**Hand-over after the customer visit: hollow shaft stepper motor, size 23**

The customer is a brand of benchtop pick-and-place and dispensing machines that has its motors made under contract. Its new head needs a vacuum line or signal wires through the centre of the turning axis, and its present solid-shaft motors can't do that. It wants 50,000 a year, at no more than 18 euros ex works.

**Fit**
- NEMA 23 face: 57 mm square, M5 screws on a 47.14 mm square, pilot 38.1 mm across and 1.6 mm high. The screws go in from the motor's side with a hex key.
- Body up to 62 mm long behind the mounting face. The cable outlet may stand up to 10 mm off one side.
- An 8 mm shaft at both ends for clamp couplings, at least 18 mm in front of the mounting face and 9 mm behind the body. A 3.5 mm line must pass right through.
- Mass up to 0.85 kg.

**Performance**
- Their two-phase chopper driver gives 2.8 A a phase from 24 to 48 V.
- 1.8 degree steps, 1.26 N·m holding, 1.0 N·m running slowly, speeds to 1,000 rpm.
- Side load 75 N at 20 mm from the mounting face; end load 15 N.
- The machine's metal frame can carry off 15 W at standstill, reckoned with the windings at 20 °C.

**Surroundings and service**
- Air from -20 to +50 °C, class B insulation, IP40.
- The cable must stand a 30 N pull. Their service people change damaged cables on the machine and don't solder.

**Maker**

A small-motor works. Its press frees one piece a stroke, and its moulds don't fill deep walls thinner than 0.7 mm.

The designer's answer:

**What the brief asks of the iron, the shaft and the gap**

1. **Load cases.** The side load sets the bearings. Their centres lie 7.6 and 47.1 mm behind the mounting face, so the front one carries 75 × (27.6 + 39.5) / 39.5 = 127 N and the rear one 52 N. The other cases are 1.26 N·m through the joints, 15 N along the shaft and 30 N on the cable.

2. **A hybrid motor.** Two phases and 200 steps need 50 pole pairs. A plain magnet rotor of 34 mm would need 100 poles, each 1.1 mm wide. A rotor without a magnet can't tell direction with two phases. A hybrid needs one simple ring magnet between two toothed iron cores, so I take that.

**Getting 1.26 N·m into a 57 mm square**

3. **The stack is the outer wall.** A separate 2 mm housing would take 2 mm of a winding space only about 5 mm deep, and would add a part to the price. The painted stator stack is therefore clamped between two end bells. It is 32 mm long, 64 sheets of 0.5 mm, and the body comes to 11.5 + 32 + 12 = 55.5 mm.

4. **Poles and teeth.** Eight poles, 7 mm wide, carry six teeth each at the rotor's 7.2° pitch. Each rotor core has 25 sheets, and the two stand half a tooth apart. I estimate 1.35 N·m holding, still to be tested.

5. **Winding.** Each pole has 34 turns of 0.6 mm wire, and four coils in series make a phase. That is 4 × 34 × 0.096 m = 13.1 m, or 0.8 ohm, and about 0.9 with the lead. Heat is 2 × 2.8² × 0.9 = 14.1 W. More turns would hold more but run slower. Ready-wound coils can't pass the pole shoes, which are about 12 mm wide against an insulated pole of 9 mm, so a needle winds in place through a 1.9 mm slot mouth.

6. **Slot insulation.** Two nylon insulators are pushed in from the ends and stop 0.2 mm apart in the middle of the stack. Their liners taper from about 1.0 to 0.7 mm, the least that the moulds fill. This costs copper space, which I accept.

**Keeping a 0.075 mm gap open**

7. **Spigots centre the rotor.** The tie screws have 0.2 mm of play all round in their holes, more than the whole gap. Each bell therefore has a 34.38 mm spigot in the 34.4 mm stator bore, turned in one chucking with its bearing pocket. The bore is honed, and the rotor is ground on its own journals.

8. **Bearings 6000, not 608.** A 608 would allow straight 8 mm journals. But its 22 mm pocket leaves a cast hub wall of 6.6 mm beside outer walls of about 3 mm, which invites porosity. The 26 mm pocket leaves 4.6 mm, and a 10 mm journal leaves 3 mm of steel round the bore.

9. **Preload.** A wave washer presses both bearings with 30 N, twice the end load. A shim chosen in 0.1 mm steps takes up the stack's height. A harder push moves the rotor 0.3 mm to a stop, with 0.9 mm left between core and rear bell.

10. **Hollow shaft.** The bore is 4 mm. Stainless 303 turns freely and hardly conducts flux, so it doesn't short the magnet. At the step into the front journal, 23.3 mm from the load, bending is 75 × 23.3 / 47.1 = 37 MPa before the notch effect. The cores press onto a 12.05 mm knurled seat, with keys as backup.

**Bolts, heat and a cable that comes off**

11. **Bells and flutes.** Flutes along the corners let the M5 heads and the key pass, with about 0.1 mm beside the head. The bells are aluminium, about 38 cm³ together. In zinc they would weigh 0.25 kg instead of 0.10 and take the motor to about 0.9 kg. Four M3 × 50 screws clamp the stack between the bells. To carry 1.26 N·m by friction at about 27 mm radius, each needs only 1,260 / 27 / 0.15 / 4 = 78 N.

12. **Sixteen wire ends, one plug.** Joining the ends by hand would eat into the price. They wrap on pins in the rear insulator, and a ring-shaped board connects them. Its tab carries a keyed four-way socket under a screwed cover, so a new cable plugs in. A grommet moulded on the jacket has ears behind the cover's front wall. A 30 N pull shears them at 30 / (2 × 2.5 × 4.5) = 1.3 MPa.

**Making**

- Bells: A380, die-cast for this volume, with draft and 0.4 mm of stock on the fits; turned, drilled or tapped, painted outside.
- Stator and rotor sheets: M400-50A, progressive dies, joined by half-sheared pegs. The first sheet of each stack has holes instead. The press frees one piece a stroke, so the rotor sheets have their own strip, at a cost in steel.
- Insulators: unfilled V0 nylon, heat-stabilised for class B, moulded. Cable cover: PA6-GF30, moulded. Grommet: TPU, moulded onto the cable.
- Shaft: turned, drilled, knurled, milled and ground. Spacer: brass, turned.
- Board: FR4, etched and routed. Insulating ring: PET film, die-cut.
- Bought: bearings, N35SH magnet, pins, socket and plug, cable, wave washer, shim, screws.

**Assembly**

1. Stack the stator sheets, hone the bore, paint the outside.
2. Press the pins into the rear insulator, push in both insulators, wind the coils, solder the wraps, then fit and solder the board.
3. Press the first core onto the shaft, bond the magnet to it, and bond and press on the second core, in a fixture that guides the teeth. Grind the rotor; add spacer and bearings.
4. Lay film, washer and shim in the rear bell. Add stator, rotor and front bell, and tighten the tie screws crosswise.
5. Plug in the lead, seat the grommet, screw down the cover.
6. Magnetise the shut motor and test it.

Two cover screws free the cable. The tie screws' heads face the machine frame, so the motor must come off before it can be opened. The magnetised rotor clings to the bore as it is drawn out, so bearings aren't a field repair.

**Check against the brief**

- NEMA 23 face: met, 57 mm square, holes on 47.14 mm, pilot 38.1 × 1.6 mm. M5 access: met for plain heads of 8.5 mm, with only 0.1 mm to spare; knurled heads, up to 8.7 mm, may rub, so the flutes must go 0.2 mm deeper before release; the model still has the shallower flutes.
- Body length: met, 55.5 mm of 62. Cable outlet: met, 8.7 mm of 10.
- Shaft ends: met, 20.6 and 10.4 mm against 18 and 9, ground to slide into 8 mm couplings. Line: met, 4 mm bore for 3.5 mm.
- Mass: met on paper. The design figure is 0.70 kg and a sum of the pieces gives about 0.77, against 0.85.
- Step of 1.8°: met by the tooth count, 360 / (4 × 50).
- Holding torque: to be tested. 1.0 N·m running slowly: in doubt. If the driver's 2.8 A is the peak of its microsteps, I estimate only 1.35 / √2 = 0.95 N·m, holding included. The customer must say whether it is peak or r.m.s.; if peak, a stack longer by the 6.5 mm left in the body would give only about 1.15 N·m, so the driver must give 4 A peak, which is 2.8 A r.m.s.
- 1,000 rpm: to be tested on 48 V. I estimate 45 V of back EMF there, so I expect to miss it on 24 V. Enough fewer turns to cure that would lose the holding torque, so before release the customer must confirm a 48 V supply for every machine that needs 1,000 rpm.
- Side load: met for strength; the front bearing's static rating is about 2 kN against 127 N, and even three times the shaft's 37 MPa, for the sharp step, is 111 MPa against a fatigue strength of about 240. The air gap is to be tested. I estimate 0.04 mm left on the narrow side normally, but only 0.003 mm with every size at its limit. This is the tightest point of the design, so the spigots' run-out to the pockets, now 0.022 mm, must be tightened before release.
- End load: met, 30 N preload against 15 N.
- Heat: met on paper, 14.1 W at 20 °C, with 0.9 W to spare. Windings at 80 °C give about 17 W.
- Temperature range, class B and IP40: to be tested. There is no shaft seal.
- Cable pull: met for the ears, at 1.3 MPa in a TPU of about 30 MPa tensile strength; the bond to the jacket is to be tested. Cable change without soldering: met.
- Volume: not shown yet. Dies and moulds suit the sheets, bells and plastic parts, but 114 sheets a motor make 5.7 million press strokes a year; press and winder hours must be worked out.
- Price: not costed; that must be done against the 18 euros before tooling is ordered. The bare stack, in-place winding and the board serve it.

Without current only about 0.04 N·m holds the shaft, by estimate, so a hanging load needs its own brake.

design.py (build123d, millimetres) builds the pieces and their assembly, and ends with product, the parts list, where each made piece names the folder of its shop programs. Its other words: bodies: what moves as one, the first standing still; joins: how the copies of a body hold; joints: a tree, each at 0 in the pose drawn; flexible: thin and springy; cables: drawn only; order: each copy with the way it comes from, and how far; show: about six seconds of the product at work; stands: false if it is held, hung or bolted down; mounted: what a wall, door or bench holds; in_place: wound, tied or threaded where it sits; carries: the load of its use; yearly: how many are made in a year; spec: the ratings, loads, sizes and flows of such a product; drives: what moves each axis; tools: tool points with their payload; tolerances: datums, sizes and fits that matter, by piece. Part 1 of 2:

FILE: design.py
"""Size 23 two-phase hybrid stepper motor with a hollow through shaft: 1.8 degrees, 2.8 A, 1.26 N m.

Each piece has the motor's axis as its z, pointing from the flange to the rear, and the cable side as its +y.
"""

import math

from build123d import *


# Frame
FRAME = 57.0
FLAT_WIDTH = 38.4  # of each side, between the corner flutes
FLUTE_R = 4.2  # clears the 8.5 mm head of an ISO 4762 M5 mounting bolt
SHOULDER_R = 2.5
FRONT_LENGTH = 11.5
REAR_LENGTH = 12.0
SHEET = 0.5
STATOR_SHEETS = 64
STACK = STATOR_SHEETS * SHEET
STACK_END = FRONT_LENGTH + STACK
MIDDLE = FRONT_LENGTH + STACK / 2

# NEMA 23 mounting face
FLANGE = 5.0
FLANGE_R = 1.5
MOUNT_PITCH, MOUNT_HOLE = 47.14, 5.2  # for M5 bolts
PILOT_D = 38.1
PILOT_HEIGHT = 1.6
RECESS_D, RECESS_FLOOR = 32.0, 0.8  # dish in the pilot

# Tie screws, one to a side
TIE_AT = (16.0, 25.0)
TIE_THREAD, TIE_PITCH, TIE_LENGTH = 3.0, 0.5, 50.0
TIE_HOLE = 3.4
TIE_HEAD_D, TIE_HEAD = 5.6, 2.4
CROSS_WIDTH, CROSS_DEPTH, CROSS_WING = 3.0, 1.6, 0.7
NOTCH_WIDTH, NOTCH_DEPTH = 7.4, 2.8

# Draft of the bells, and their inside
OUTER_DRAFT, HUB_DRAFT, INNER_DRAFT = 1.0, 2.0, 3.0
STOCK = 0.4  # left on cast faces that are turned
ROOM_APOTHEM, ROOM_CORNER_R, CAST_FILLET = 25.7, 2.0, 1.0
FRONT_ROOM, REAR_ROOM = 7.5, 9.5
SPIGOT_D, SPIGOT_HEIGHT = 34.38, 1.2  # centres the bell in the stator bore
RELIEF_D, RELIEF_DEPTH = 21.0, 0.6  # clears the bearing's inner ring
SHAFT_HOLE = 9.0
LEAD_IN = 0.3
REAR_EDGE_R = 0.6
WINDOW_WIDTH, WINDOW_DEPTH = 13.7, 9.2  # for the board's tab and its socket

# Stator sheet: eight poles of six teeth in an octagonal yoke
POLES = 8
HALF_POLE = 180 / POLES
BORE = 34.4
YOKE_APOTHEM = 25.2
POLE_WIDTH = 7.0
NECK_HEIGHT, SHOE_SLOPE = 19.1, 33.0  # where the shoe leaves the pole, and the slope of its back
SLOT_MOUTH = 1.9  # passes the winder's 1.2 mm needle
SLOT_CORNER_R = 0.25
PEG_D, PEG_HEIGHT = 1.5, 0.25  # half-sheared pegs interlock the sheets
PIT_D = PEG_D - 0.02
STATOR_PEG_AT = (-15.5, 24.5)

# Teeth: one pitch on both sides of the air gap, with lands of 0.4 of it
AIR_GAP = 0.075
ROTOR_TEETH, POLE_TEETH = 50, 6
TOOTH_PITCH = 360 / ROTOR_TEETH
TOOTH_GAP = 1.32
STATOR_GAP_DEPTH, ROTOR_GAP_DEPTH = 0.8, 1.1

# Rotor
ROTOR_D = BORE - 2 * AIR_GAP
CORE_SHEETS = 25
CORE = CORE_SHEETS * SHEET
CORE_BORE = 12.0
ROTOR_PEGS, ROTOR_PEG_R = 5, 11.0
MAGNET_D, MAGNET_BORE, MAGNET_LENGTH = 32.0, 12.5, 3.0
FRONT_GAP = 0.4  # to the front spigot, which leaves 1.2 to the rear one
ROTOR_START = FRONT_LENGTH + SPIGOT_HEIGHT + FRONT_GAP
ROTOR_END = ROTOR_START + 2 * CORE + MAGNET_LENGTH

# Each rotor sheet has a key, a quarter of a pitch off a tooth: the core that is turned over stands half a tooth from the other
KEY_OFFSET = TOOTH_PITCH / 4
KEY_WIDTH, KEY_TIP, KEY_R = 3.0, 5.2, 0.25  # its tip, from the axis
KEY_RELIEF_WIDTH, KEY_RELIEF_TOP = 0.8, 6.4
KEYWAY_WIDTH, KEYWAY_FLOOR = KEY_WIDTH + 0.15, KEY_TIP - 0.05  # clears every punched key, so that the press's fixture sets the cores by their teeth

# Ball bearings 6000-2Z/C3 and their preload
BEARING_BORE, BEARING_D, BEARING_WIDTH = 10.0, 26.0, 8.0
INNER_RING_D, OUTER_RING_BORE, SHIELD = 15.1, 21.0, 0.3
BALL_D, BALL_CIRCLE, RACE_D = 4.76, 18.0, 4.8
POCKET_D = BEARING_D + 0.01  # H7
COLLAR_D, COLLAR, COLLAR_EDGE = 14.5, 1.5, 0.15  # on the shaft in front, a brass spacer behind
SPACER_D, SPACER_BORE = 14.0, 10.2
CORE_ROOM = 0.5  # the spacer bears on the shaft's shoulder, so the cores' height doesn't move the bearing
SEAT_END = ROTOR_END + CORE_ROOM
FRONT_BEARING = ROTOR_START - COLLAR - BEARING_WIDTH
REAR_BEARING = SEAT_END + COLLAR
END_PLAY = 0.3  # a push on the shaft lands outer ring and shim on the pocket's shoulder, with the core still 0.9 off the bell
SHIM_D, SHIM_BORE, SHIM = 25.0, 18.0, 1.0  # made up in steps of 0.1 to suit the stator's measured height
WAVE_D, WAVE_BORE, WAVE_SHEET, WAVE_HEIGHT = 21.6, 17.8, 0.3, 1.2  # 2.06 high when free: 30 N, and 41 N at the shoulder
WAVE_SEAT_D, WAVE_SEAT_DEPTH = 22.0, WAVE_HEIGHT - END_PLAY
SHIM_START = REAR_BEARING + BEARING_WIDTH
REAR_SHOULDER = SHIM_START + SHIM + END_PLAY

# Shaft
SHAFT_D = 8.0
SHAFT_END_D = SHAFT_D - 0.006  # the middle of its band: slides into an 8 H7 hub
SHAFT_BORE = 4.0
SHAFT_FRONT = -20.6
SHAFT_REAR = STACK_END + REAR_LENGTH + 10.4
SHAFT_CHAMFER = 0.6
SHAFT_FLAT, SHAFT_FLAT_LENGTH = 0.5, 18.0  # for the set screw of a pulley or coupling
JOURNAL_D = BEARING_BORE + 0.001  # j5: takes 1 to 6 um of the bearings' 8 to 23 um of clearance
JOURNAL_START = FRONT_BEARING - LEAD_IN
JOURNAL_END = REAR_BEARING + BEARING_WIDTH + LEAD_IN
SEAT_D = CORE_BORE + 0.05  # over the ground crests of a straight knurl: tight in the widest punched bore

# Bands of the fits, under and over the size as drawn
POCKET_BAND = [-0.01, 0.011]  # 26 H7
JOURNAL_BAND = [-0.003, 0.003]  # 10 j5
SHAFT_END_BAND = [-0.007, 0.006]  # 8 +0/-0.013
CORE_BORE_BAND = [-0.025, 0.025]
PIN_SEAT_BAND = [-0.03, 0.03]
SPIGOT_FIT, BORE_FIT, ROTOR_FIT, SEAT_FIT = "js6", "JS6", "js6", "h6"
SPIGOT_RUN_OUT, ROTOR_RUN_OUT = 0.022, 0.015  # to the bell's pocket, and to the shaft's journals

# Slot insulators
LINER_PLAY, LINER, LINER_DRAFT = 0.02, 1.0, 0.5  # the wall tapers to 0.7, the thinnest that the mould fills
LINER_LENGTH = STACK / 2 - 0.1
END_PLATE, SADDLE_R, SADDLE_START, CAP_R = 1.0, 0.8, 19.3, 20.4
RIM_HEIGHT, RIM_DRAFT = 5.5, 0.5
GUARD_R, GUARD_WALL = 18.05, 1.0
FRONT_GUARD_WIDTH, REAR_GUARD_WIDTH = 11.0, 6.0  # at the rear the needle circles the terminal pins
MOULD_DRAFT = 1.0

# Terminal pins, two on each pole shoe: inside the first row of wire, clear of the needle's lane, their wraps 0.6 off the bell's hub
START_PIN = (5.6, 18.7)
FINISH_PIN = (-START_PIN[0], START_PIN[1])
PIN_D, PIN_LENGTH, PIN_FOOT = 1.0, 7.0, 0.7  # its foot, above the iron
PIN_SEAT_D = PIN_D - 0.01
STAR_D, STAR_RIB, STAR_START, STAR_LENGTH = 1.07, 0.15, 0.6, 1.6  # four swaged ribs bite into the seat, against the pull of the wire
TOWER_D, TOWER_HEIGHT, TOWER_WEB = 2.3, 3.5, 0.8

# Coils: 4 x 34 turns in series give 0.8 ohm a phase, and 0.9 at the end of the lead
WIRE, WIRE_PITCH = 0.6, 0.64  # bare, and over the enamel
LAYER_PITCH = 0.62  # in the slots each layer nests in the one before, which leaves the needle a lane of 1.5
TURNS, TURNS_A_LAYER = 34, 6
FIRST_TURN = YOKE_APOTHEM - LINER - (TURNS_A_LAYER + 0.35) * WIRE_PITCH  # from the motor's axis
WRAPS, LEAD_BEND_R = 2, 1.2  # of each end, round its pin

# Junction board and insulating ring
BOARD = 1.2
BOARD_APOTHEM, BOARD_BORE, BOARD_CORNER_R = 24.9, 36.2, 0.6
TAB_WIDTH, TAB_TOP = 13.2, 28.2
PIN_HOLE = 1.3
FILM, FILM_D, FILM_BORE = 0.25, 48.2, 38.0

# Pico-Lock 2.0 socket on the board's tab, and the lead's plug: lengths from the socket's closed end
HEADER_START = 20.1  # from the motor's axis
HEADER_WIDTH, HEADER_LENGTH, HEADER_HEIGHT = 11.95, 7.6, 2.0
HEADER_SIDE, HEADER_BACK, HEADER_SKIN, HEADER_MOUTH = 0.8, 1.2, 0.3, 2.0
WAYS, WAY_PITCH = 4, 2.0
PLUG_WIDTH, PLUG_LENGTH, PLUG_PLAY = 8.3, 7.0, 0.05
PLUG_KEY_AT, PLUG_KEY = 2.0, 0.6
LATCH, BARB, BARB_START, BARB_LENGTH = 0.45, 0.35, 5.0, 1.2

# Cable cover: heights from the motor's side, lengths from the cover's front
COVER_START = 39.8
COVER_LENGTH, COVER_TOP_LENGTH = 15.4, 11.2
COVER_WIDTH, COVER_TAIL_WIDTH = 26.0, 15.0
COVER_HEIGHT, LEDGE_HEIGHT = 8.7, 4.2
HOOD_WIDTH, HOOD_TOP_WIDTH = 19.4, 14.0
COVER_CORNER_R = 1.0
HOOD_BLEND_R, HOOD_EDGE_R = 2.5, 0.8
COVER_WALL, COVER_ROOF, BAY_END, TUNNEL_WIDTH = 1.2, 1.1, 4.8, 11.6
CLAMP_WALL = 2.0  # the front wall, whose arch clamps the cable
COVER_SCREW_PITCH, COVER_SCREW_AT = 19.0, 8.8
COVER_THREAD, COVER_THREAD_PITCH, COVER_SCREW_LENGTH = 2.5, 0.45, 5.0
COVER_HEAD_D, COVER_HEAD, SOCKET, SOCKET_DEPTH = 4.5, 2.5, 2.0, 1.4
COVER_HOLE, COUNTERBORE_D, COUNTERBORE_FLOOR = 2.9, 5.3, 2.0

# Cable and grommet
CABLE_D, CABLE_HEIGHT = 6.0, 3.8
CORE_D = 1.3  # 22 AWG
GROMMET_WIDTH, GROMMET_HEIGHT, GROMMET_R, GROMMET_COLLAR = 14.0, 8.0, 4.0, 2.0
GROMMET_SQUEEZE = 0.2  # by the cover's arch
EAR_WIDTH, EAR_HEIGHT, EAR_LENGTH = 14.0, 4.5, 2.5  # lead a pull on the cable into the cover's front wall
ARCH_R = 3.7  # in the cover's front wall
CABLE_ON_SIDE = (FRAME + CABLE_D) / 2 + 0.1
JACKET_START = COVER_START + CLAMP_WALL + EAR_LENGTH
JACKET_END, FREE_CORE = -55.0, 18.0  # the lead's free end


def slope(degrees):
    return math.tan(math.radians(degrees))


def turned(point, degrees):
    """A point (x, y) turned about the motor's axis."""
    c, s = math.cos(math.radians(degrees)), math.sin(math.radians(degrees))
    return (point[0] * c - point[1] * s, point[0] * s + point[1] * c)


def around(point, count):
    return [turned(point, 360 * k / count) for k in range(count)]


def mirrored(half):
    """The whole outline from its half at +x."""
    return [*half, *[(-x, y) for x, y in reversed(half)]]


TIE_POINTS = around(TIE_AT, 4)
MOUNT_POINTS = around((MOUNT_PITCH / 2, MOUNT_PITCH / 2), 4)
STATOR_PEG_POINTS = around(STATOR_PEG_AT, 4)
ROTOR_PEG_POINTS = around((0, ROTOR_PEG_R), ROTOR_PEGS)
POLE_ANGLES = [360 * k / POLES for k in range(POLES)]
PIN_POINTS = [turned(pin, pole) for pole in POLE_ANGLES for pin in (START_PIN, FINISH_PIN)]
ROTOR_GAP_ANGLES = [KEY_OFFSET + k * TOOTH_PITCH for k in range(ROTOR_TEETH)]
STATOR_GAP_ANGLES = [pole + (k + 1 - POLE_TEETH / 2) * TOOTH_PITCH for pole in POLE_ANGLES for k in range(POLE_TEETH - 1)]
CABLE_AXIS = FRAME / 2 + CABLE_HEIGHT
WAY_PLACES = [((WAYS - 1) / 2 - k) * WAY_PITCH for k in range(WAYS)]
BOARD_START = STACK_END + RIM_HEIGHT
ON_BASE = (Align.CENTER, Align.CENTER, Align.MIN)
HANGING = (Align.CENTER, Align.CENTER, Align.MAX)
FORWARD, UPWARD = (180, 0, 0), (-90, 0, 0)  # turn z toward the flange, or toward the cable side
TURNED_OVER = Rot(0, 180, 0)
OUTWARD = (Align.CENTER, Align.MIN, Align.CENTER)


def body_outline(inset=0.0):
    """The square with a flute at each corner, which lets a key reach the mounting bolts."""
    with BuildSketch() as outline:
        Rectangle(FRAME - 2 * inset, FLAT_WIDTH - 2 * inset)
        Rectangle(FLAT_WIDTH - 2 * inset, FRAME - 2 * inset)
        fillet(outline.vertices().sort_by_distance((0, 0, 0))[:4], FLUTE_R + inset)
        fillet(outline.vertices().sort_by_distance((0, 0, 0))[-8:], SHOULDER_R - inset)
    return outline.sketch


def fluted_wall(start, end):
    """The outside of a bell, drafted from its full size at z = 0."""
    with BuildPart() as wall:
        loft([Pos(0, 0, z) * body_outline(z * slope(OUTER_DRAFT)) for z in (start, end)], ruled=True)
    return wall.part


def octagon(apothem, corner_r=0.0):
    with BuildSketch() as outline:
        RegularPolygon(apothem, POLES, major_radius=False, rotation=HALF_POLE)
        if corner_r:
            fillet(outline.vertices(), corner_r)
    return outline.sketch


def revolved(profile):
    """A round body from its (radius, z) profile."""
    with BuildPart() as body:
        with BuildSketch(Plane.XZ):
            Polygon(*profile, align=None)
        revolve(axis=Axis.Z)
    return body.part


def ring(outside, bore, length, edge=0.0):
    with BuildPart() as body:
        with BuildSketch():
            Circle(outside / 2)
            Circle(bore / 2, mode=Mode.SUBTRACT)
        extrude(amount=length)
        if edge:
            chamfer(body.edges().filter_by(GeomType.CIRCLE), edge)
    return body.part


def winding_room(depth):
    """The cast hollow round a bell's hub, from the joint face at z = 0 up."""
    with BuildPart() as room:
        extrude(octagon(ROOM_APOTHEM, ROOM_CORNER_R), amount=depth, taper=INNER_DRAFT)
        hub = SPIGOT_D / 2 + STOCK
        Cone(hub, hub + depth * slope(HUB_DRAFT), depth, align=ON_BASE, mode=Mode.SUBTRACT)
        fillet(room.edges().group_by(Axis.Z)[-1], CAST_FILLET)
    return room.part


def screw_notches(stock=0.0):
    """Room for the tie screws' heads, open to the flange's edge."""
    with BuildPart() as notches:
        with BuildSketch(Plane.XY.offset(-stock)):
            for inner, outer in zip(TIE_POINTS, around((TIE_AT[0], FRAME / 2), 4)):
                SlotCenterPoint(outer, inner, NOTCH_WIDTH + 2 * stock * slope(INNER_DRAFT))
        extrude(amount=NOTCH_DEPTH + stock, taper=INNER_DRAFT)
        fillet(notches.edges().group_by(Axis.Z)[-1], CAST_FILLET / 2)
    return notches.part


def front_bell_body(stock=0.0):
    """Flange, fluted wall and winding room as cast, with this much stock on the two faces."""
    with BuildPart() as body:
        grown = stock * slope(OUTER_DRAFT)
        with BuildSketch(Plane.XY.offset(-stock)):
            RectangleRounded(FRAME + 2 * grown, FRAME + 2 * grown, FLANGE_R + grown)
        extrude(amount=FLANGE + stock, taper=OUTER_DRAFT)
        add(fluted_wall(FLANGE, FRONT_LENGTH + stock))
        with Locations(Location((0, 0, FRONT_LENGTH + stock), FORWARD)):
            add(winding_room(FRONT_ROOM + stock), mode=Mode.SUBTRACT)
        add(screw_notches(stock), mode=Mode.SUBTRACT)
    return body.part


def pilot_recess():
    with BuildPart() as recess:
        depth = RECESS_FLOOR + PILOT_HEIGHT + STOCK
        with Locations((0, 0, RECESS_FLOOR)):
            Cone(RECESS_D / 2, RECESS_D / 2 - depth * slope(2 * INNER_DRAFT), depth, align=HANGING)
        fillet(recess.edges().sort_by(Axis.Z)[-1], CAST_FILLET)
    return recess.part


def boss(diameter, base, top):
    """A turned boss with a lead-in at its top."""
    r, lead = diameter / 2, math.copysign(LEAD_IN, top - base)
    return revolved([(0, base), (r, base), (r, top - lead), (r - LEAD_IN, top), (0, top)])


def bearing_pocket(mouth, floor):
    r, lead = POCKET_D / 2, math.copysign(LEAD_IN, floor - mouth)
    return revolved([(0, mouth), (r + LEAD_IN, mouth), (r, mouth + lead), (r, floor), (0, floor)])


def make_front_bell():
    with BuildPart() as bell:
        add(front_bell_body())
        add(boss(PILOT_D, 0, -PILOT_HEIGHT))
        add(boss(SPIGOT_D, FRONT_LENGTH, FRONT_LENGTH + SPIGOT_HEIGHT))
        add(pilot_recess(), mode=Mode.SUBTRACT)
        add(bearing_pocket(FRONT_LENGTH + SPIGOT_HEIGHT, FRONT_BEARING), mode=Mode.SUBTRACT)
        with Locations((0, 0, FRONT_BEARING - RELIEF_DEPTH)):
            Cylinder(RELIEF_D / 2, RELIEF_DEPTH, align=ON_BASE, mode=Mode.SUBTRACT)
            CounterSinkHole(SHAFT_HOLE / 2, SHAFT_HOLE / 2 + LEAD_IN, counter_sink_angle=90)
        with Locations(*MOUNT_POINTS):
            Hole(MOUNT_HOLE / 2)
        with Locations(*TIE_POINTS):
            Hole(TIE_HOLE / 2)
    return bell.part


def rear_bell_skin(stock=0.0):
    with BuildPart() as skin:
        add(fluted_wall(-stock, REAR_LENGTH))
        fillet(skin.edges().group_by(Axis.Z)[-1], REAR_EDGE_R)
    return skin.part


def rear_bell_body(stock=0.0):
    """Fluted cup with its window as cast, with this much stock on the joint face at z = 0."""
    with BuildPart() as body:
        add(rear_bell_skin(stock))
        with Locations((0, 0, -stock)):
            add(winding_room(REAR_ROOM + stock), mode=Mode.SUBTRACT)
        with BuildSketch(Plane.XZ.offset(-FRAME / 2)) as window:
            Polygon(*mirrored([(WINDOW_WIDTH / 2 + (WINDOW_DEPTH + stock) * slope(HUB_DRAFT), -stock), (WINDOW_WIDTH / 2, WINDOW_DEPTH)]), align=None)
            fillet(window.vertices().group_by(Axis.Y)[-1], CAST_FILLET)
        extrude(amount=FRAME / 2 - FIRST_TURN, mode=Mode.SUBTRACT)
    return body.part


COVER_SCREW_POINTS = [(side * COVER_SCREW_PITCH / 2, FRAME / 2, COVER_START + COVER_SCREW_AT - STACK_END) for side in (-1, 1)]


def make_rear_bell():
    with BuildPart() as bell:
        add(rear_bell_body())
        add(boss(SPIGOT_D, 0, -SPIGOT_HEIGHT))
        add(bearing_pocket(-SPIGOT_HEIGHT, REAR_SHOULDER - STACK_END), mode=Mode.SUBTRACT)
        with Locations(Location((0, 0, REAR_SHOULDER + WAVE_SEAT_DEPTH - STACK_END), FORWARD)):
            Cylinder(WAVE_SEAT_D / 2, WAVE_SEAT_DEPTH, align=ON_BASE, mode=Mode.SUBTRACT)
            CounterSinkHole(SHAFT_HOLE / 2, SHAFT_HOLE / 2 + LEAD_IN, counter_sink_angle=90)
        with Locations(*[Location((x, y, 0), FORWARD) for x, y in TIE_POINTS]):
            CounterSinkHole(TIE_THREAD / 2, TIE_THREAD / 2 + LEAD_IN, counter_sink_angle=90)
        with Locations(*[Location(point, UPWARD) for point in COVER_SCREW_POINTS]):
            Hole(COVER_THREAD / 2, COVER_SCREW_LENGTH)
    return bell.part


def slot_side(inset=0.0, mouth=SLOT_MOUTH):
    """One side of the winding slot that lies about +y, from its mouth to the yoke, so far inside the iron."""
    flank = POLE_WIDTH / 2 + inset
    neck = NECK_HEIGHT + inset / math.cos(math.radians(SHOE_SLOPE)) - inset * slope(SHOE_SLOPE)
    x, y = turned((-flank, neck), -HALF_POLE)
    tip = (mouth / 2, y - (x - mouth / 2) * slope(SHOE_SLOPE - HALF_POLE))
    return [tip, (x, y), turned((-flank, YOKE_APOTHEM - inset), -HALF_POLE)]


def slot_wall(inset=0.0, mouth=SLOT_MOUTH):
    side = slot_side(inset, mouth)
    corner = (0, (YOKE_APOTHEM - inset) / math.cos(math.radians(HALF_POLE)))
    return [*side, corner, *mirrored(side)[len(side):]]


def slot_outline(inset=0.0):
    """The slot with its mouth, which runs on into the bore."""
    return [(SLOT_MOUTH / 2, BORE / 2 - 1), *slot_wall(inset), (-SLOT_MOUTH / 2, BORE / 2 - 1)]


def lamination(outline, pegs, pierced):
    """One sheet. Its pegs press into the pits of the sheet before; the first of a stack has holes for them."""
    with BuildPart() as sheet:
        extrude(outline, amount=SHEET)
        if pierced:
            with Locations(*pegs):
                Hole(PIT_D / 2)
        else:
            with Locations(*pegs):
                Cylinder(PEG_D / 2, PEG_HEIGHT, align=HANGING)
                with Locations((0, 0, SHEET)):
                    Cylinder(PIT_D / 2, PEG_HEIGHT, align=HANGING, mode=Mode.SUBTRACT)
    return sheet.part


def stator_outline():
    with BuildSketch() as slot:
        Polygon(*slot_outline(), align=None)
        fillet(slot.vertices(), SLOT_CORNER_R)
    with BuildSketch() as outline:
        add(body_outline())
        Circle(BORE / 2, mode=Mode.SUBTRACT)
        with PolarLocations(0, POLES, HALF_POLE):
            add(slot.sketch, mode=Mode.SUBTRACT)
        with Locations(*[Rot(0, 0, angle) * Pos(BORE / 2, 0) for angle in STATOR_GAP_ANGLES]):
            SlotOverall(2 * STATOR_GAP_DEPTH, TOOTH_GAP, mode=Mode.SUBTRACT)
        with Locations(*TIE_POINTS):
            Circle(TIE_HOLE / 2, mode=Mode.SUBTRACT)
    return outline.sketch


def keyed_bore():
    """The rotor's bore with its key at +y, relieved at both roots."""
    with BuildSketch() as bore:
        Circle(CORE_BORE / 2)
        RectangleRounded(KEY_WIDTH + 2 * KEY_RELIEF_WIDTH, KEY_RELIEF_TOP, KEY_R, align=(Align.CENTER, Align.MIN))
        with Locations((0, KEY_TIP)):
            RectangleRounded(KEY_WIDTH, KEY_WIDTH, KEY_R, align=(Align.CENTER, Align.MIN), mode=Mode.SUBTRACT)
        fillet(bore.vertices().group_by(Axis.Y)[-1].sort_by(Axis.X)[1:3], KEY_R)
    return bore.sketch


def rotor_outline():
    with BuildSketch() as outline:
        Circle(ROTOR_D / 2)
        add(keyed_bore(), mode=Mode.SUBTRACT)
        with Locations(*[Rot(0, 0, angle) * Pos(ROTOR_D / 2, 0) for angle in ROTOR_GAP_ANGLES]):
            SlotOverall(2 * ROTOR_GAP_DEPTH, TOOTH_GAP, mode=Mode.SUBTRACT)
    return outline.sketch


def make_stator_lamination():
    return lamination(stator_outline(), STATOR_PEG_POINTS, pierced=False)


def make_stator_end_lamination():
    return lamination(stator_outline(), STATOR_PEG_POINTS, pierced=True)


def make_rotor_lamination():
    return lamination(rotor_outline(), ROTOR_PEG_POINTS, pierced=False)


def make_rotor_end_lamination():
    return lamination(rotor_outline(), ROTOR_PEG_POINTS, pierced=True)


def slot_liner():
    with BuildPart() as liner:
        for depth in (0, LINER_LENGTH):
            draft = depth * slope(LINER_DRAFT)
            mouth = SLOT_MOUTH + 2 * draft
            with BuildSketch(Plane.XY.offset(-depth)) as section:
                Polygon(*slot_wall(LINER_PLAY + draft, mouth), *reversed(slot_wall(LINER - draft, mouth)), align=None)
                fillet(section.vertices(), SLOT_CORNER_R)
        loft(ruled=True)
    return liner.part


def pole_saddle():
    """The end of a pole, with round edges for the wire."""
    with BuildPart() as saddle:
        with BuildSketch(Plane.XZ.offset(-SADDLE_START)) as section:
            Rectangle(POLE_WIDTH + 2 * LINER, END_PLATE, align=(Align.CENTER, Align.MIN))
            fillet(section.vertices().group_by(Axis.Y)[-1], SADDLE_R)
        extrude(amount=SADDLE_START - YOKE_APOTHEM + LINER / 2)
    return saddle.part


def slot_insulator(guard_width):
    """Lies on the stack at z = 0; its liners reach half way down the slots."""
    with BuildPart() as insulator:
        # Caps on the pole shoes
        with BuildSketch():
            Circle(CAP_R)
            Circle(GUARD_R, mode=Mode.SUBTRACT)
            with PolarLocations(SADDLE_START + LINER, POLES):
                Rectangle(2 * LINER, POLE_WIDTH + 2 * LINER, mode=Mode.SUBTRACT)
            with PolarLocations(0, POLES, HALF_POLE):
                Polygon(*slot_outline(LINER), align=None, mode=Mode.SUBTRACT)
        extrude(amount=END_PLATE)
        # Outer rim and inner guards keep the end turns in place
        with BuildPart():
            extrude(octagon(YOKE_APOTHEM - LINER_PLAY), amount=RIM_HEIGHT, taper=RIM_DRAFT)
            extrude(octagon(YOKE_APOTHEM - LINER), amount=RIM_HEIGHT, taper=-RIM_DRAFT, mode=Mode.SUBTRACT)
        with BuildSketch(Plane.XY.offset(END_PLATE)):
            with PolarLocations(GUARD_R, POLES):
                Rectangle(3 * GUARD_WALL, guard_width)
            Circle(GUARD_R + GUARD_WALL, mode=Mode.INTERSECT)
            Circle(GUARD_R, mode=Mode.SUBTRACT)
        extrude(amount=RIM_HEIGHT - END_PLATE, taper=MOULD_DRAFT)
        with PolarLocations(0, POLES):
            add(pole_saddle())
        with PolarLocations(0, POLES, HALF_POLE):
            add(slot_liner())
    return insulator.part


def make_front_insulator():
    return slot_insulator(FRONT_GUARD_WIDTH)


def make_rear_insulator():
    """With a tower for each terminal pin, tied to the guard by a web. The board lies on the rim and the guards."""
    with BuildPart() as insulator:
        add(slot_insulator(REAR_GUARD_WIDTH))
        with BuildSketch(Plane.XY.offset(END_PLATE)):
            with PolarLocations(0, POLES):
                for side, pin in ((1, START_PIN), (-1, FINISH_PIN)):
                    root = Vector(side * (REAR_GUARD_WIDTH / 2 - TOWER_WEB), GUARD_R).normalized() * (GUARD_R + GUARD_WALL / 2)
                    SlotCenterPoint((root + pin) / 2, pin, TOWER_WEB)
        extrude(amount=TOWER_HEIGHT - END_PLATE, taper=MOULD_DRAFT)
        with Locations(*PIN_POINTS):
            Cone(TOWER_D / 2, TOWER_D / 2 - TOWER_HEIGHT * slope(RIM_DRAFT), TOWER_HEIGHT, align=ON_BASE)
            with Locations((0, 0, PIN_FOOT)):
                Cylinder(PIN_SEAT_D / 2, TOWER_HEIGHT, align=ON_BASE, mode=Mode.SUBTRACT)
    return insulator.part


def make_terminal_pin():
    with BuildPart() as pin:
        Cylinder(PIN_D / 2, PIN_LENGTH, align=ON_BASE)
        chamfer(pin.edges().filter_by(GeomType.CIRCLE), LEAD_IN)
        with Locations(*[Location((0, 0, STAR_START), (0, 0, angle)) for angle in (45, 135)]):
            Box(STAR_D, STAR_RIB, STAR_LENGTH, align=ON_BASE)
    return pin.part


def turn_corners():
    """The corners of the turns round the pole at +y, each with its bend radius.
    The wire moves on by one row a turn; at the end of a layer it climbs on the front end and runs back."""
    corners = []
    for k in range(4 * TURNS + 2):
        side, end = [(1, 1), (-1, 1), (-1, -1), (1, -1)][k % 4]
        wound = (k - 3) / 4
        row = wound if wound < 0 else TURNS_A_LAYER - abs(wound % (2 * TURNS_A_LAYER) - TURNS_A_LAYER)
        on_end, on_side = [WIRE / 2 + max(turns, 0) // TURNS_A_LAYER * pitch for turns, pitch in ((wound - 0.25, WIRE_PITCH), (wound, LAYER_PITCH))]
        corner = Vector(side * (POLE_WIDTH / 2 + LINER + on_side), FIRST_TURN + row * WIRE_PITCH, end * (STACK / 2 + END_PLATE + on_end))
        corners.append((corner, SADDLE_R + on_end))
    return corners


def wrap(pin, first, way):
    """The bends that lay the wire round a pin: from the side of the pin at angle first, counter-clockwise, up or down."""
    radius, low = (PIN_D + WIRE) / 2, STACK / 2 + TOWER_HEIGHT + WIRE_PITCH / 2
    rise = Vector(0, 0, way * WIRE_PITCH / 4)
    centre = Vector(*pin, low if way > 0 else low + WRAPS * WIRE_PITCH)
    sides = [Vector(turned((1, 0), first + 90 * k)) for k in range(4 * WRAPS + 1)]
    return [(centre + side * radius + rise * k, ahead, -side, radius, rise) for k, (side, ahead) in enumerate(zip(sides, sides[1:]))]


def winding():
    """The wire from pin to pin as quarter bends with straights between: each bend's start, way in, way out, radius and rise."""
    across, down, inward = Vector(-1, 0, 0), Vector(0, 0, -1), Vector(0, -1, 0)
    corners, last_wrap = turn_corners(), wrap(FINISH_PIN, 180, 1)
    bends = wrap(START_PIN, 90, -1)
    # From the start pin down behind the guard, onto the pole's end
    off_pin = bend_end(*bends[-1]) + across * TOWER_D / 2
    on_pole = Vector(off_pin.X - LEAD_BEND_R, off_pin.Y, corners[0][0].Z + LEAD_BEND_R)
    to_first_row = Vector(0, (corners[0][0].Y + corners[1][0].Y) / 2 - on_pole.Y)
    bends += [(off_pin, across, down, LEAD_BEND_R, Vector()), (on_pole, down, across, LEAD_BEND_R, to_first_row)]
    for (before, _), (corner, radius), (after, _) in zip(corners, corners[1:], corners[2:]):
        way_in, way_out = [Vector(run.X, 0, run.Z).normalized() for run in (corner - before, after - corner)]
        start = Vector(corner.X, bend_end(*bends[-1]).Y, corner.Z) - way_in * radius
        bends.append((start, way_in, way_out, radius, Vector(0, (corner.Y + after.Y) / 2 - start.Y)))
    # From the top of the coil in to the finish pin
    top, on_pin = bend_end(*bends[-1]), last_wrap[0][0]
    bends.append((Vector(on_pin.X + LEAD_BEND_R, top.Y, top.Z), across, inward, LEAD_BEND_R, Vector(0, 0, on_pin.Z - top.Z)))
    return bends + last_wrap


def bend_end(start, way_in, way_out, radius, rise):
    return start + (way_in + way_out) * radius + rise


def make_coil():
    """Each bend is a quarter helix that carries the wire toward its next row."""
    skin, rims, here = [], [], None
    for start, way_in, way_out, radius, rise in winding():
        seam = (0, 1, 0) if abs(way_in.Y) + abs(way_out.Y) < 0.5 else (0, 0, 1)
        sections = []
        for angle in range(0, 91, 15):
            c, s = turned((1, 0), angle)
            centre = start + (way_in * s + way_out * (1 - c)) * radius + rise * angle / 90
            sections.append(Wire.make_circle(WIRE / 2, Plane(centre, x_dir=seam, z_dir=way_in * c + way_out * s)))
        if rims and here != start:
            skin.append(Face.extrude(sections[0].edge(), here - start))
        skin.append(Shell.make_loft(sections).face())
        rims += [sections[0], sections[-1]]
        here = bend_end(start, way_in, way_out, radius, rise)
    with BuildPart() as coil:
        add(Solid(Shell([Face(rims[0]), *skin, Face(rims[-1])])))
    return coil.part


def board_outline():
    with BuildSketch() as outline:
        add(octagon(BOARD_APOTHEM))
        Rectangle(TAB_WIDTH, TAB_TOP, align=(Align.CENTER, Align.MIN))
        fillet(outline.vertices(), BOARD_CORNER_R)
        Circle(BOARD_BORE / 2, mode=Mode.SUBTRACT)
    return outline.sketch


def make_junction_board():
    with BuildPart() as board:
        extrude(board_outline(), amount=BOARD)
        with Locations(*PIN_POINTS):
            Hole(PIN_HOLE / 2)
    return board.part


def make_socket():
    """Side-entry header, open toward +y, with a slot for the plug's key and a window for each latch."""
    with BuildPart() as socket:
        Box(HEADER_WIDTH, HEADER_LENGTH, HEADER_HEIGHT, align=OUTWARD)
        with Locations((0, HEADER_BACK)):
            Box(HEADER_WIDTH - 2 * HEADER_SIDE, HEADER_LENGTH, HEADER_HEIGHT - 2 * HEADER_SKIN, align=OUTWARD, mode=Mode.SUBTRACT)
        chamfer(socket.edges().filter_by(Axis.Z).group_by(Axis.Y)[-1].sort_by(Axis.X)[1:3], LEAD_IN)
        with Locations((0, HEADER_LENGTH - HEADER_MOUTH)):
            Box(PLUG_WIDTH + 2 * PLUG_PLAY, HEADER_MOUTH, HEADER_HEIGHT, align=OUTWARD, mode=Mode.SUBTRACT)
        with Locations((PLUG_KEY_AT, HEADER_BACK, HEADER_HEIGHT / 2)):
            Box(PLUG_KEY + 2 * PLUG_PLAY, HEADER_LENGTH, HEADER_HEIGHT, align=OUTWARD, mode=Mode.SUBTRACT)
        with Locations((0, BARB_START)):
            Box(HEADER_WIDTH, BARB_LENGTH + PLUG_PLAY, HEADER_HEIGHT - 2 * HEADER_SKIN, align=OUTWARD, mode=Mode.SUBTRACT)
    return socket.part


def make_plug():
    """Crimp housing with a key on one face and a latch arm at each side."""
    body, arm, top = PLUG_WIDTH / 2, HEADER_WIDTH / 2 - HEADER_SIDE - PLUG_PLAY, HEADER_BACK + PLUG_LENGTH
    root, catch = HEADER_BACK + 2 * LATCH, BARB_START + BARB_LENGTH
    with BuildPart() as plug:
        with BuildSketch():
            Polygon(*mirrored([(arm, HEADER_BACK), (arm, BARB_START), (arm + BARB, catch), (arm, catch), (arm, top),
                               (arm - LATCH, top), (arm - LATCH, root), (body, root), (body, top)]), align=None)
        extrude(amount=HEADER_HEIGHT / 2 - HEADER_SKIN - PLUG_PLAY, both=True)
        grip = HEADER_LENGTH - HEADER_MOUTH + PLUG_PLAY
        with Locations((0, grip)):
            Box(PLUG_WIDTH, top - grip, HEADER_HEIGHT - 2 * PLUG_PLAY, align=OUTWARD)
        with Locations((PLUG_KEY_AT, HEADER_BACK)):
            Box(PLUG_KEY, PLUG_LENGTH, HEADER_HEIGHT / 2 - PLUG_PLAY, align=(Align.CENTER, Align.MIN, Align.MIN))
    return plug.part


def make_insulating_ring():
    return ring(FILM_D, FILM_BORE, FILM)


def shaft_steps(end):
    """The (radius, z) profile from the "front" or "rear" end of the shaft up to its collar, with a lead-in at each step."""
    way, steps = {
        "front": (1, [(SHAFT_END_D, SHAFT_FRONT, SHAFT_CHAMFER), (JOURNAL_D, JOURNAL_START, LEAD_IN), (COLLAR_D, ROTOR_START - COLLAR, LEAD_IN)]),
        "rear": (-1, [(SHAFT_END_D, SHAFT_REAR, SHAFT_CHAMFER), (JOURNAL_D, JOURNAL_END, LEAD_IN), (SEAT_D, SEAT_END, LEAD_IN), (COLLAR_D, ROTOR_START, COLLAR_EDGE)]),
    }[end]
    profile = []
    for diameter, z, edge in steps:
        if profile and not math.isclose(profile[-1][0], diameter / 2 - edge):
            profile.append((profile[-1][0], z))
        profile += [(diameter / 2 - edge, z), (diameter / 2, z + way * edge)]
    return profile


def make_shaft():
    with BuildPart() as shaft:
        add(revolved([(0, SHAFT_FRONT), *shaft_steps("front"), *reversed(shaft_steps("rear")), (0, SHAFT_REAR)]))
        Hole(SHAFT_BORE / 2)
        chamfer(shaft.edges().filter_by(GeomType.CIRCLE).group_by(SortBy.RADIUS)[0], LEAD_IN)
        with Locations((0, SHAFT_D / 2, SHAFT_FRONT)):
            Box(SHAFT_D, 2 * SHAFT_FLAT, SHAFT_FLAT_LENGTH, align=ON_BASE, mode=Mode.SUBTRACT)
        # The keyway runs through seat and collar, and its mouth is flared
        with BuildSketch(Plane.XZ.offset(-KEYWAY_FLOOR)):
            flank = KEYWAY_WIDTH / 2
            Polygon(*mirrored([(flank, ROTOR_START - COLLAR), (flank, ROTOR_END), (flank + LEAD_IN, SEAT_END)]), align=None)
        extrude(amount=COLLAR_D / 2, dir=(0, 1, 0), mode=Mode.SUBTRACT)
    return shaft.part


def make_spacer():
    return ring(SPACER_D, SPACER_BORE, COLLAR)


def cover_level(height):
    """A plane so high above the motor's side: x across the cover, y along it toward the rear."""
    return Plane.XZ.offset(-height)


def arch(radius):
    """The cable's arch, standing on the motor's side."""
    with BuildSketch() as outline:
        with BuildLine():
            foot = radius + CABLE_HEIGHT * slope(MOULD_DRAFT)
            Polyline((-radius, CABLE_HEIGHT), (-foot, 0), (foot, 0), (radius, CABLE_HEIGHT))
            CenterArc((0, CABLE_HEIGHT), radius, 0, 180)
        make_face()
    return outline.sketch


def cover_skin():
    with BuildPart() as skin:
        with BuildSketch(cover_level(0)) as foot:
            Polygon(*mirrored([(COVER_WIDTH / 2, 0), (COVER_WIDTH / 2, COVER_TOP_LENGTH), (COVER_TAIL_WIDTH / 2, COVER_LENGTH)]), align=None)
            fillet(foot.vertices().sort_by(Axis.Y)[:4], COVER_CORNER_R)
        extrude(amount=LEDGE_HEIGHT, dir=(0, 1, 0), taper=MOULD_DRAFT)
        # The hood: its flanks blend into the ledges, its rear is bevelled, and each rear corner has a facet
        low = LEDGE_HEIGHT * slope(MOULD_DRAFT)
        with BuildPart():
            with BuildSketch() as section:
                ledge = COVER_WIDTH / 2
                Polygon(*mirrored([(ledge, 0), (ledge, LEDGE_HEIGHT), (HOOD_WIDTH / 2, LEDGE_HEIGHT), (HOOD_TOP_WIDTH / 2, COVER_HEIGHT)]), align=None)
                fillet(section.vertices().group_by(Axis.Y)[1].sort_by(Axis.X)[1:3], HOOD_BLEND_R)
                fillet(section.vertices().group_by(Axis.Y)[-1], HOOD_EDGE_R)
            extrude(amount=COVER_LENGTH)
            split(bisect_by=cover_level(LEDGE_HEIGHT), keep=Keep.BOTTOM)
            split(bisect_by=Plane.XY.rotated((MOULD_DRAFT, 0, 0)))
            split(bisect_by=Plane((0, COVER_HEIGHT, COVER_TOP_LENGTH), z_dir=(0, COVER_TOP_LENGTH - COVER_LENGTH + low, LEDGE_HEIGHT - COVER_HEIGHT)))
            for side in (-1, 1):
                peak = Vector(side * HOOD_TOP_WIDTH / 2, COVER_HEIGHT, COVER_TOP_LENGTH)
                flank = Vector(side * HOOD_WIDTH / 2, LEDGE_HEIGHT, COVER_TOP_LENGTH + COVER_CORNER_R)
                tail = Vector(side * (COVER_TAIL_WIDTH / 2 - low), LEDGE_HEIGHT, COVER_LENGTH - low)
                split(bisect_by=Plane(peak, z_dir=(flank - peak).cross(tail - peak) * side))
    return skin.part


def cover_room():
    """A bay for the grommet's ears, a tunnel between the screws for the lead's cores, and the cable's arch."""
    wall, roof = COVER_WALL, COVER_HEIGHT - COVER_ROOF
    with BuildPart() as room:
        with BuildSketch(cover_level(0)) as floor:
            bay, tunnel = COVER_WIDTH / 2 - wall, TUNNEL_WIDTH / 2
            Polygon(*mirrored([(bay, CLAMP_WALL), (bay, BAY_END), (tunnel, BAY_END), (tunnel, COVER_LENGTH - wall)]), align=None)
            fillet(floor.vertices(), wall / 2)
        extrude(amount=roof, dir=(0, 1, 0), taper=MOULD_DRAFT)
        with BuildSketch():
            ledge = LEDGE_HEIGHT - wall
            Polygon(*mirrored([(COVER_WIDTH / 2, 0), (COVER_WIDTH / 2, ledge), ((HOOD_WIDTH - wall) / 2, ledge), ((HOOD_TOP_WIDTH - wall) / 2, roof)]), align=None)
        extrude(amount=COVER_LENGTH, mode=Mode.INTERSECT)
        bevel = Plane((0, COVER_HEIGHT, COVER_TOP_LENGTH), z_dir=(0, COVER_TOP_LENGTH - COVER_LENGTH, LEDGE_HEIGHT - COVER_HEIGHT))
        split(bisect_by=bevel.offset(wall))
        extrude(arch(ARCH_R), amount=CLAMP_WALL + wall, dir=(0, 0, 1))
    return room.part


def cover_screw_holes():
    with BuildPart() as holes:
        with Locations(*[Location((side * COVER_SCREW_PITCH / 2, COUNTERBORE_FLOOR, COVER_SCREW_AT), UPWARD) for side in (-1, 1)]):
            Cone(COUNTERBORE_D / 2, COUNTERBORE_D / 2 + COVER_HEIGHT * slope(MOULD_DRAFT), COVER_HEIGHT, align=ON_BASE)
            Cylinder(COVER_HOLE / 2, COUNTERBORE_FLOOR, align=HANGING)
    return holes.part


def make_cable_cover():
    with BuildPart() as cover:
        add(cover_skin())
        add(cover_room(), mode=Mode.SUBTRACT)
        add(cover_screw_holes(), mode=Mode.SUBTRACT)
    return cover.part


def grommet_body():
    with BuildPart() as body:
        with BuildSketch() as collar:
            Rectangle(GROMMET_WIDTH, GROMMET_HEIGHT, align=(Align.CENTER, Align.MIN))
            fillet(collar.vertices().group_by(Axis.Y)[-1], GROMMET_R)
        extrude(amount=-GROMMET_COLLAR)
        fillet(body.edges().group_by(Axis.Z)[0].sort_by(Axis.Y)[1:], GROMMET_COLLAR / 4)
        extrude(arch(ARCH_R + GROMMET_SQUEEZE), amount=CLAMP_WALL + EAR_LENGTH, dir=(0, 0, 1))
        with BuildSketch(Plane.XY.offset(CLAMP_WALL)):
            Rectangle(EAR_WIDTH, EAR_HEIGHT, align=(Align.CENTER, Align.MIN))
        extrude(amount=EAR_LENGTH)
    return body.part


def make_grommet():
    """Strain relief, moulded onto the cable's jacket."""
    with BuildPart() as grommet:
        add(grommet_body())
        with Locations((0, CABLE_HEIGHT)):
            Hole(CABLE_D / 2)
    return grommet.part


def make_cable_end():
    """The length of the cable that lies in the grommet."""
    with BuildPart() as cable:
        with Locations((0, CABLE_HEIGHT, -GROMMET_COLLAR)):
            Cylinder(CABLE_D / 2, GROMMET_COLLAR + CLAMP_WALL + EAR_LENGTH, align=ON_BASE)
    return cable.part


def make_magnet():
    return ring(MAGNET_D, MAGNET_BORE, MAGNET_LENGTH, LEAD_IN)


def make_bearing_inner_ring():
    with BuildPart() as inner:
        add(ring(INNER_RING_D, BEARING_BORE, BEARING_WIDTH))
        chamfer(inner.edges().filter_by(GeomType.CIRCLE).group_by(SortBy.RADIUS)[0], LEAD_IN)
        with Locations((0, 0, BEARING_WIDTH / 2)):
            Torus(BALL_CIRCLE / 2, RACE_D / 2, mode=Mode.SUBTRACT)
    return inner.part


def make_bearing_outer_ring():
    """With its two shields."""
    with BuildPart() as outer:
        add(ring(BEARING_D, OUTER_RING_BORE, BEARING_WIDTH))
        chamfer(outer.edges().filter_by(GeomType.CIRCLE).group_by(SortBy.RADIUS)[-1], LEAD_IN)
        with Locations((0, 0, SHIELD), (0, 0, BEARING_WIDTH - 2 * SHIELD)):
            add(ring(OUTER_RING_BORE, INNER_RING_D + 2 * SHIELD, SHIELD))
        with Locations((0, 0, BEARING_WIDTH / 2)):
            Torus(BALL_CIRCLE / 2, BALL_D / 2)
    return outer.part


def make_wave_washer():
    """Three waves, at its working height."""
    wave = (WAVE_HEIGHT - WAVE_SHEET) / 2
    rims = [Edge.make_spline([(*turned((d / 2, 0), a), wave + wave * math.cos(math.radians(3 * a))) for a in range(0, 360, 10)], periodic=True) for d in (WAVE_BORE, WAVE_D)]
    with BuildPart() as washer:
        extrude(Face.make_surface_from_curves(*rims), amount=WAVE_SHEET, dir=(0, 0, 1))
    return washer.part


def make_shim():
    return ring(SHIM_D, SHIM_BORE, SHIM)


def make_tie_screw():
    """M3 pan head screw with a cross recess."""
    with BuildPart() as screw:
        Cylinder(TIE_HEAD_D / 2, TIE_HEAD, align=ON_BASE)
        fillet(screw.edges().sort_by(Axis.Z)[-1], TIE_HEAD / 2)
        add(boss(TIE_THREAD, 0, -TIE_LENGTH))
        for plane in (Plane.XZ, Plane.YZ):
            with BuildSketch(plane):
                Polygon(*mirrored([(CROSS_WIDTH / 6, TIE_HEAD - CROSS_DEPTH), (CROSS_WIDTH / 2, TIE_HEAD)]), align=None)
            extrude(amount=CROSS_WING / 2, both=True, mode=Mode.SUBTRACT)
    return screw.part


def make_cover_screw():
    """ISO 4762 M2.5."""
    with BuildPart() as screw:
        Cylinder(COVER_HEAD_D / 2, COVER_HEAD, align=ON_BASE)
        fillet(screw.edges().sort_by(Axis.Z)[-1], COVER_HEAD / 10)
        add(boss(COVER_THREAD, 0, -COVER_SCREW_LENGTH))
        with BuildSketch(Plane.XY.offset(COVER_HEAD)):
            RegularPolygon(SOCKET / 2, 6, major_radius=False, rotation=30)
        extrude(amount=-SOCKET_DEPTH, mode=Mode.SUBTRACT)
    return screw.part


# The motor lies on a side: its axis runs along +x from the flange face at x = 0, with the cover on top.
MOTOR = Location(Plane(origin=(0, 0, FRAME / 2), x_dir=(0, 1, 0), z_dir=(1, 0, 0)))


def at(z, angle=0.0):
    return MOTOR * Location((0, 0, z), (0, 0, angle))


def in_product(x, y, z):
    return [z, x, y + FRAME / 2]

CORES = [at(ROTOR_START), at(ROTOR_END) * TURNED_OVER]  # north and south, each with its pierced sheet away from the magnet
HEADER_MIDDLE = BOARD_START + BOARD + HEADER_HEIGHT / 2

if __name__ == "__main__":
    stator_sheet, rotor_sheet, rotor_end_sheet = make_stator_lamination(), make_rotor_lamination(), make_rotor_end_lamination()
    coil, terminal_pin, tie_screw, cover_screw = make_coil(), make_terminal_pin(), make_tie_screw(), make_cover_screw()
    inner_ring, outer_ring = make_bearing_inner_ring(), make_bearing_outer_ring()
    assembly = Compound(children=[
        at(0) * make_front_bell(),  # Front bell-1
        at(STACK_END) * make_rear_bell(),  # Rear bell-1
        at(FRONT_LENGTH) * make_stator_end_lamination(),  # Stator end lamination-1
        *[at(FRONT_LENGTH + k * SHEET) * stator_sheet for k in range(1, STATOR_SHEETS)],  # Stator lamination
        at(FRONT_LENGTH) * TURNED_OVER * make_front_insulator(),  # Front insulator-1
        at(STACK_END) * make_rear_insulator(),  # Rear insulator-1
        *[at(STACK_END + PIN_FOOT) * Pos(x, y) * terminal_pin for x, y in PIN_POINTS],  # Terminal pin
        *[at(MIDDLE, angle) * coil for angle in POLE_ANGLES],  # Coil
        at(BOARD_START) * make_junction_board(),  # Junction board-1
        at(HEADER_MIDDLE) * Pos(0, HEADER_START) * make_socket(),  # Socket-1
        at(HEADER_MIDDLE) * Pos(0, HEADER_START) * make_plug(),  # Plug-1
        at(STACK_END + REAR_ROOM - FILM) * make_insulating_ring(),  # Insulating ring-1
        at(0) * make_shaft(),  # Shaft-1
        *[core * rotor_end_sheet for core in CORES],  # Rotor end lamination
        *[core * Pos(0, 0, k * SHEET) * rotor_sheet for core in CORES for k in range(1, CORE_SHEETS)],  # Rotor lamination
        at(ROTOR_START + CORE) * make_magnet(),  # Magnet-1
        at(SEAT_END) * make_spacer(),  # Spacer-1
        *[at(z) * inner_ring for z in (FRONT_BEARING, REAR_BEARING)],  # Bearing inner ring
        *[at(z) * outer_ring for z in (FRONT_BEARING, REAR_BEARING)],  # Bearing outer ring
        at(SHIM_START + SHIM) * make_wave_washer(),  # Wave washer-1
        at(SHIM_START) * make_shim(),  # Shim-1
        *[at(NOTCH_DEPTH) * Location((x, y, 0), FORWARD) * tie_screw for x, y in TIE_POINTS],  # Tie screw
        at(COVER_START) * Pos(0, FRAME / 2) * make_cable_end(),  # Cable end-1
        at(COVER_START) * Pos(0, FRAME / 2) * make_grommet(),  # Grommet-1
        at(COVER_START) * Pos(0, FRAME / 2) * make_cable_cover(),  # Cable cover-1
        *[at(STACK_END) * Location((x, y + COUNTERBORE_FLOOR, z), UPWARD) * cover_screw for x, y, z in COVER_SCREW_POINTS],  # Cover screw
    ])


def copies(name, count, first=1):
    return [f"{name}-{first + k}" for k in range(count)]


def put(names, way, travel):
    return {"put": [names] if isinstance(names, str) else names, "from": way, "travel": travel}


def stacked(sheets, way):
    return [{"put": sheets[:1]}, *[put(sheet, way, 3) for sheet in sheets[1:]]]


def fit(diameter, z, size, centre=(0, 0), **more):
    """The band of the round face that has this diameter at this z of its piece."""
    return {"at": [*centre, z], "d": diameter, "size": size, **more}


def bell_fits(joint, inward):
    """A bell seats on its joint face and centres on its spigot, which is turned in one chucking with the pocket."""
    spigot, pocket = joint + inward * (SPIGOT_HEIGHT - LEAD_IN) / 2, joint - inward * BEARING_WIDTH / 2
    return {"datums": [[0, -(ROOM_APOTHEM + FRAME / 2) / 2, joint], [POCKET_D / 2, 0, pocket], [*TIE_AT, pocket]],
            "features": [fit(POCKET_D, pocket, POCKET_BAND), fit(SPIGOT_D, spigot, SPIGOT_FIT, position=SPIGOT_RUN_OUT)]}


FRONT, REAR, ABOVE, BELOW = [-1, 0, 0], [1, 0, 0], [0, 0, 1], [0, 0, -1]
STATOR_STACK = ["Stator end lamination-1", *copies("Stator lamination", STATOR_SHEETS - 1)]
NORTH_CORE = ["Rotor end lamination-1", *copies("Rotor lamination", CORE_SHEETS - 1)]
SOUTH_CORE = ["Rotor end lamination-2", *copies("Rotor lamination", CORE_SHEETS - 1, CORE_SHEETS)]
COILS = copies("Coil", POLES)
PINS = copies("Terminal pin", len(PIN_POINTS))
JACKET_WAY = [
    (in_product(0, CABLE_AXIS, COVER_START - GROMMET_COLLAR), [-1, -0.05, -0.03]),
    (in_product(-2.0, CABLE_ON_SIDE, 20.0), [-1, -0.07, 0]),
    (in_product(-3.2, CABLE_ON_SIDE, -5.0), FRONT),
    (in_product(-0.7, CABLE_ON_SIDE, -35.0), [-1, 0.05, 0.01]),
    (in_product(0, CABLE_AXIS, JACKET_END), FRONT),
]
CORE_COLOURS = ["black", "green", "blue", "red"]
CORE_LAY = [(1.7, 0.3), (0.7, 1.2), (-0.7, 1.2), (-1.7, 0.3)]  # inside the jacket

product = {
    "name": "Size 23 hollow-shaft hybrid stepper motor",
    "yearly": 50000,
    "pieces": {
        # Painted on its sides only; the mounting face, the pilot and the fits stay bright as turned
        "Front bell": {"folder": "front_bell", "material": "aluminium A380", "finish": "black paint"},
        "Rear bell": {"folder": "rear_bell", "material": "aluminium A380", "finish": "black paint", "inside": "aluminium"},
        "Stator lamination": {"folder": "stator_lamination", "material": "electrical steel M400-50A", "finish": "black paint"},
        "Stator end lamination": {"folder": "stator_end_lamination", "material": "electrical steel M400-50A", "finish": "black paint"},
        "Front insulator": {"folder": "front_insulator", "material": "PA6 V0", "finish": "white plastic"},
        "Rear insulator": {"folder": "rear_insulator", "material": "PA6 V0", "finish": "white plastic"},
        "Coil": {"folder": "coil", "material": "copper", "finish": "copper", "flexible": True},
        "Junction board": {"folder": "junction_board", "material": "FR4", "finish": "green plastic"},
        "Insulating ring": {"folder": "insulating_ring", "material": "PET", "finish": "white plastic"},
        "Shaft": {"folder": "shaft", "material": "stainless steel 303", "finish": "stainless steel"},
        "Rotor lamination": {"folder": "rotor_lamination", "material": "electrical steel M400-50A", "finish": "steel"},
        "Rotor end lamination": {"folder": "rotor_end_lamination", "material": "electrical steel M400-50A", "finish": "steel"},
        "Spacer": {"folder": "spacer", "material": "brass C360", "finish": "brass"},
        "Cable cover": {"folder": "cable_cover", "material": "PA6-GF30", "finish": "#2c2c2e plastic"},
        "Grommet": {"folder": "grommet", "material": "TPU", "finish": "black rubber"},
        "Cable end": {"bought": "cable 4 x 22 AWG, 6 mm PVC jacket, 300 V, 105 C, UL 2517", "material": "PVC", "finish": "black rubber", "grams": 0.3},
        "Terminal pin": {"bought": f"terminal pin {PIN_D:g} x {PIN_LENGTH:g}, tinned phosphor bronze, pointed ends, star knurl", "material": "phosphor bronze", "finish": "tin", "grams": 0.05},
        "Socket": {"bought": "board socket Molex Pico-Lock 2.0, 205338-0004, 4-way, keyed, 5 A", "material": "PA6", "finish": "black plastic", "grams": 0.25},
        "Plug": {"bought": "crimp plug Molex Pico-Lock 2.0, 4-way, keyed, with contacts for 22 AWG, 5 A", "material": "PA6", "finish": "black plastic", "grams": 0.2},
        # Ground to these sizes by its supplier, bought unmagnetised, and magnetised along the axis in the shut motor
        "Magnet": {"bought": f"ring magnet {MAGNET_D:g} x {MAGNET_BORE:g} x {MAGNET_LENGTH:g}, axial, neodymium N35SH, 150 C", "material": "neodymium magnet", "finish": "nickel", "grams": 15.1},
        "Bearing inner ring": {"bought": "BEARING 6000", "order_as": "6000-2Z/C3"},
        "Bearing outer ring": {"bought": "BEARING 6000", "order_as": "6000-2Z/C3"},
        "Wave washer": {"bought": "wave spring washer for bearing 608, 21.6 x 17.8 x 0.3, 30 N", "material": "spring steel", "finish": "blackened steel", "grams": 0.277, "flexible": True},
        "Shim": {"bought": "shim ring 18 x 25 x 1, steel, DIN 988", "material": "steel strip, cold rolled", "finish": "steel", "grams": 1.86},
        "Tie screw": {"bought": "long pan head machine screw M3 x 50, cross recess", "material": "steel", "finish": "zinc steel", "grams": 2.6,
                      "threads": [{"male": True, "d": TIE_THREAD, "pitch": TIE_PITCH, "from": [0, 0, 0], "to": [0, 0, -TIE_LENGTH]}]},
        "Cover screw": {"bought": "ISO4762 M2.5x5", "finish": "blackened steel"},
    },
    "bodies": {
        "stator": ["Front bell-1"],
        "rotor": ["Shaft-1", *NORTH_CORE, "Magnet-1", *SOUTH_CORE, "Spacer-1", *copies("Bearing inner ring", 2)],
    },
    "joins": [
        *[[a, b, "press"] for sheets in (STATOR_STACK, NORTH_CORE, SOUTH_CORE) for a, b in zip(sheets[1:], sheets)],
        *[[name, "Shaft-1", "press"] for name in NORTH_CORE + SOUTH_CORE + copies("Bearing inner ring", 2)],
        ["Magnet-1", NORTH_CORE[-1], "glue"],
        ["Magnet-1", SOUTH_CORE[-1], "glue"],
        *[[name, "Front insulator-1", "tie"] for name in COILS[::2]],
        *[[name, "Rear insulator-1", "tie"] for name in COILS[1::2]],
        *[[pin, "Rear insulator-1", "press"] for pin in PINS],
        *[[COILS[k // 2], pin, "solder"] for k, pin in enumerate(PINS)],
        *[[name, "Junction board-1", "solder"] for name in [*PINS, "Socket-1"]],
        ["Plug-1", "Socket-1", "snap"],
        ["Grommet-1", "Cable end-1", "overmould"],
        ["Insulating ring-1", "Rear bell-1", "glue"],
    ],
    # The magnet draws every play to one side, so these fits keep the air gap open. Stator bore and rotor are gauged as stacks, the rotor on its journals
    "tolerances": {
        "Front bell": bell_fits(FRONT_LENGTH, 1),
        "Rear bell": bell_fits(0, -1),
        "Shaft": {"features": [fit(SEAT_D, MIDDLE, SEAT_FIT), *[fit(JOURNAL_D, z + BEARING_WIDTH / 2, JOURNAL_BAND) for z in (FRONT_BEARING, REAR_BEARING)],
                               *[fit(SHAFT_END_D, z, SHAFT_END_BAND) for z in (0, STACK_END + REAR_LENGTH)]]},
        **{name: {"features": [fit(BORE, SHEET / 2, BORE_FIT)]} for name in ("Stator lamination", "Stator end lamination")},
        **{name: {"features": [fit(ROTOR_D, SHEET / 2, ROTOR_FIT, position=ROTOR_RUN_OUT), fit(CORE_BORE, SHEET / 2, CORE_BORE_BAND)]} for name in ("Rotor lamination", "Rotor end lamination")},
        "Rear insulator": {"features": [fit(PIN_SEAT_D, TOWER_HEIGHT / 2, PIN_SEAT_BAND, pin) for pin in PIN_POINTS]},
    },
    "joints": [{"name": "shaft", "type": "hinge", "on": "stator", "moves": "rotor", "at": in_product(0, 0, MIDDLE), "axis": REAR}],
    # Direct drive. By calculation the iron holds about 1.35 N m with 2.8 A in both phases, and about 1 N m in microsteps of 2.8 A peak.
    "drives": [{"joint": "shaft", "by": ["Stator lamination-16", "Rotor lamination-12"], "rated": 1.0, "peak": 1.26, "speed": 6000, "brake": False}],
    # The payload is the shaft's radial rating, 75 N at 20 mm from the flange, given as a mass
    "tools": [{"on": "Shaft-1", "at": in_product(0, 0, -20), "payload_kg": 7.65}],
    "carries": [{"on": ["Shaft-1"], "newtons": 75}],
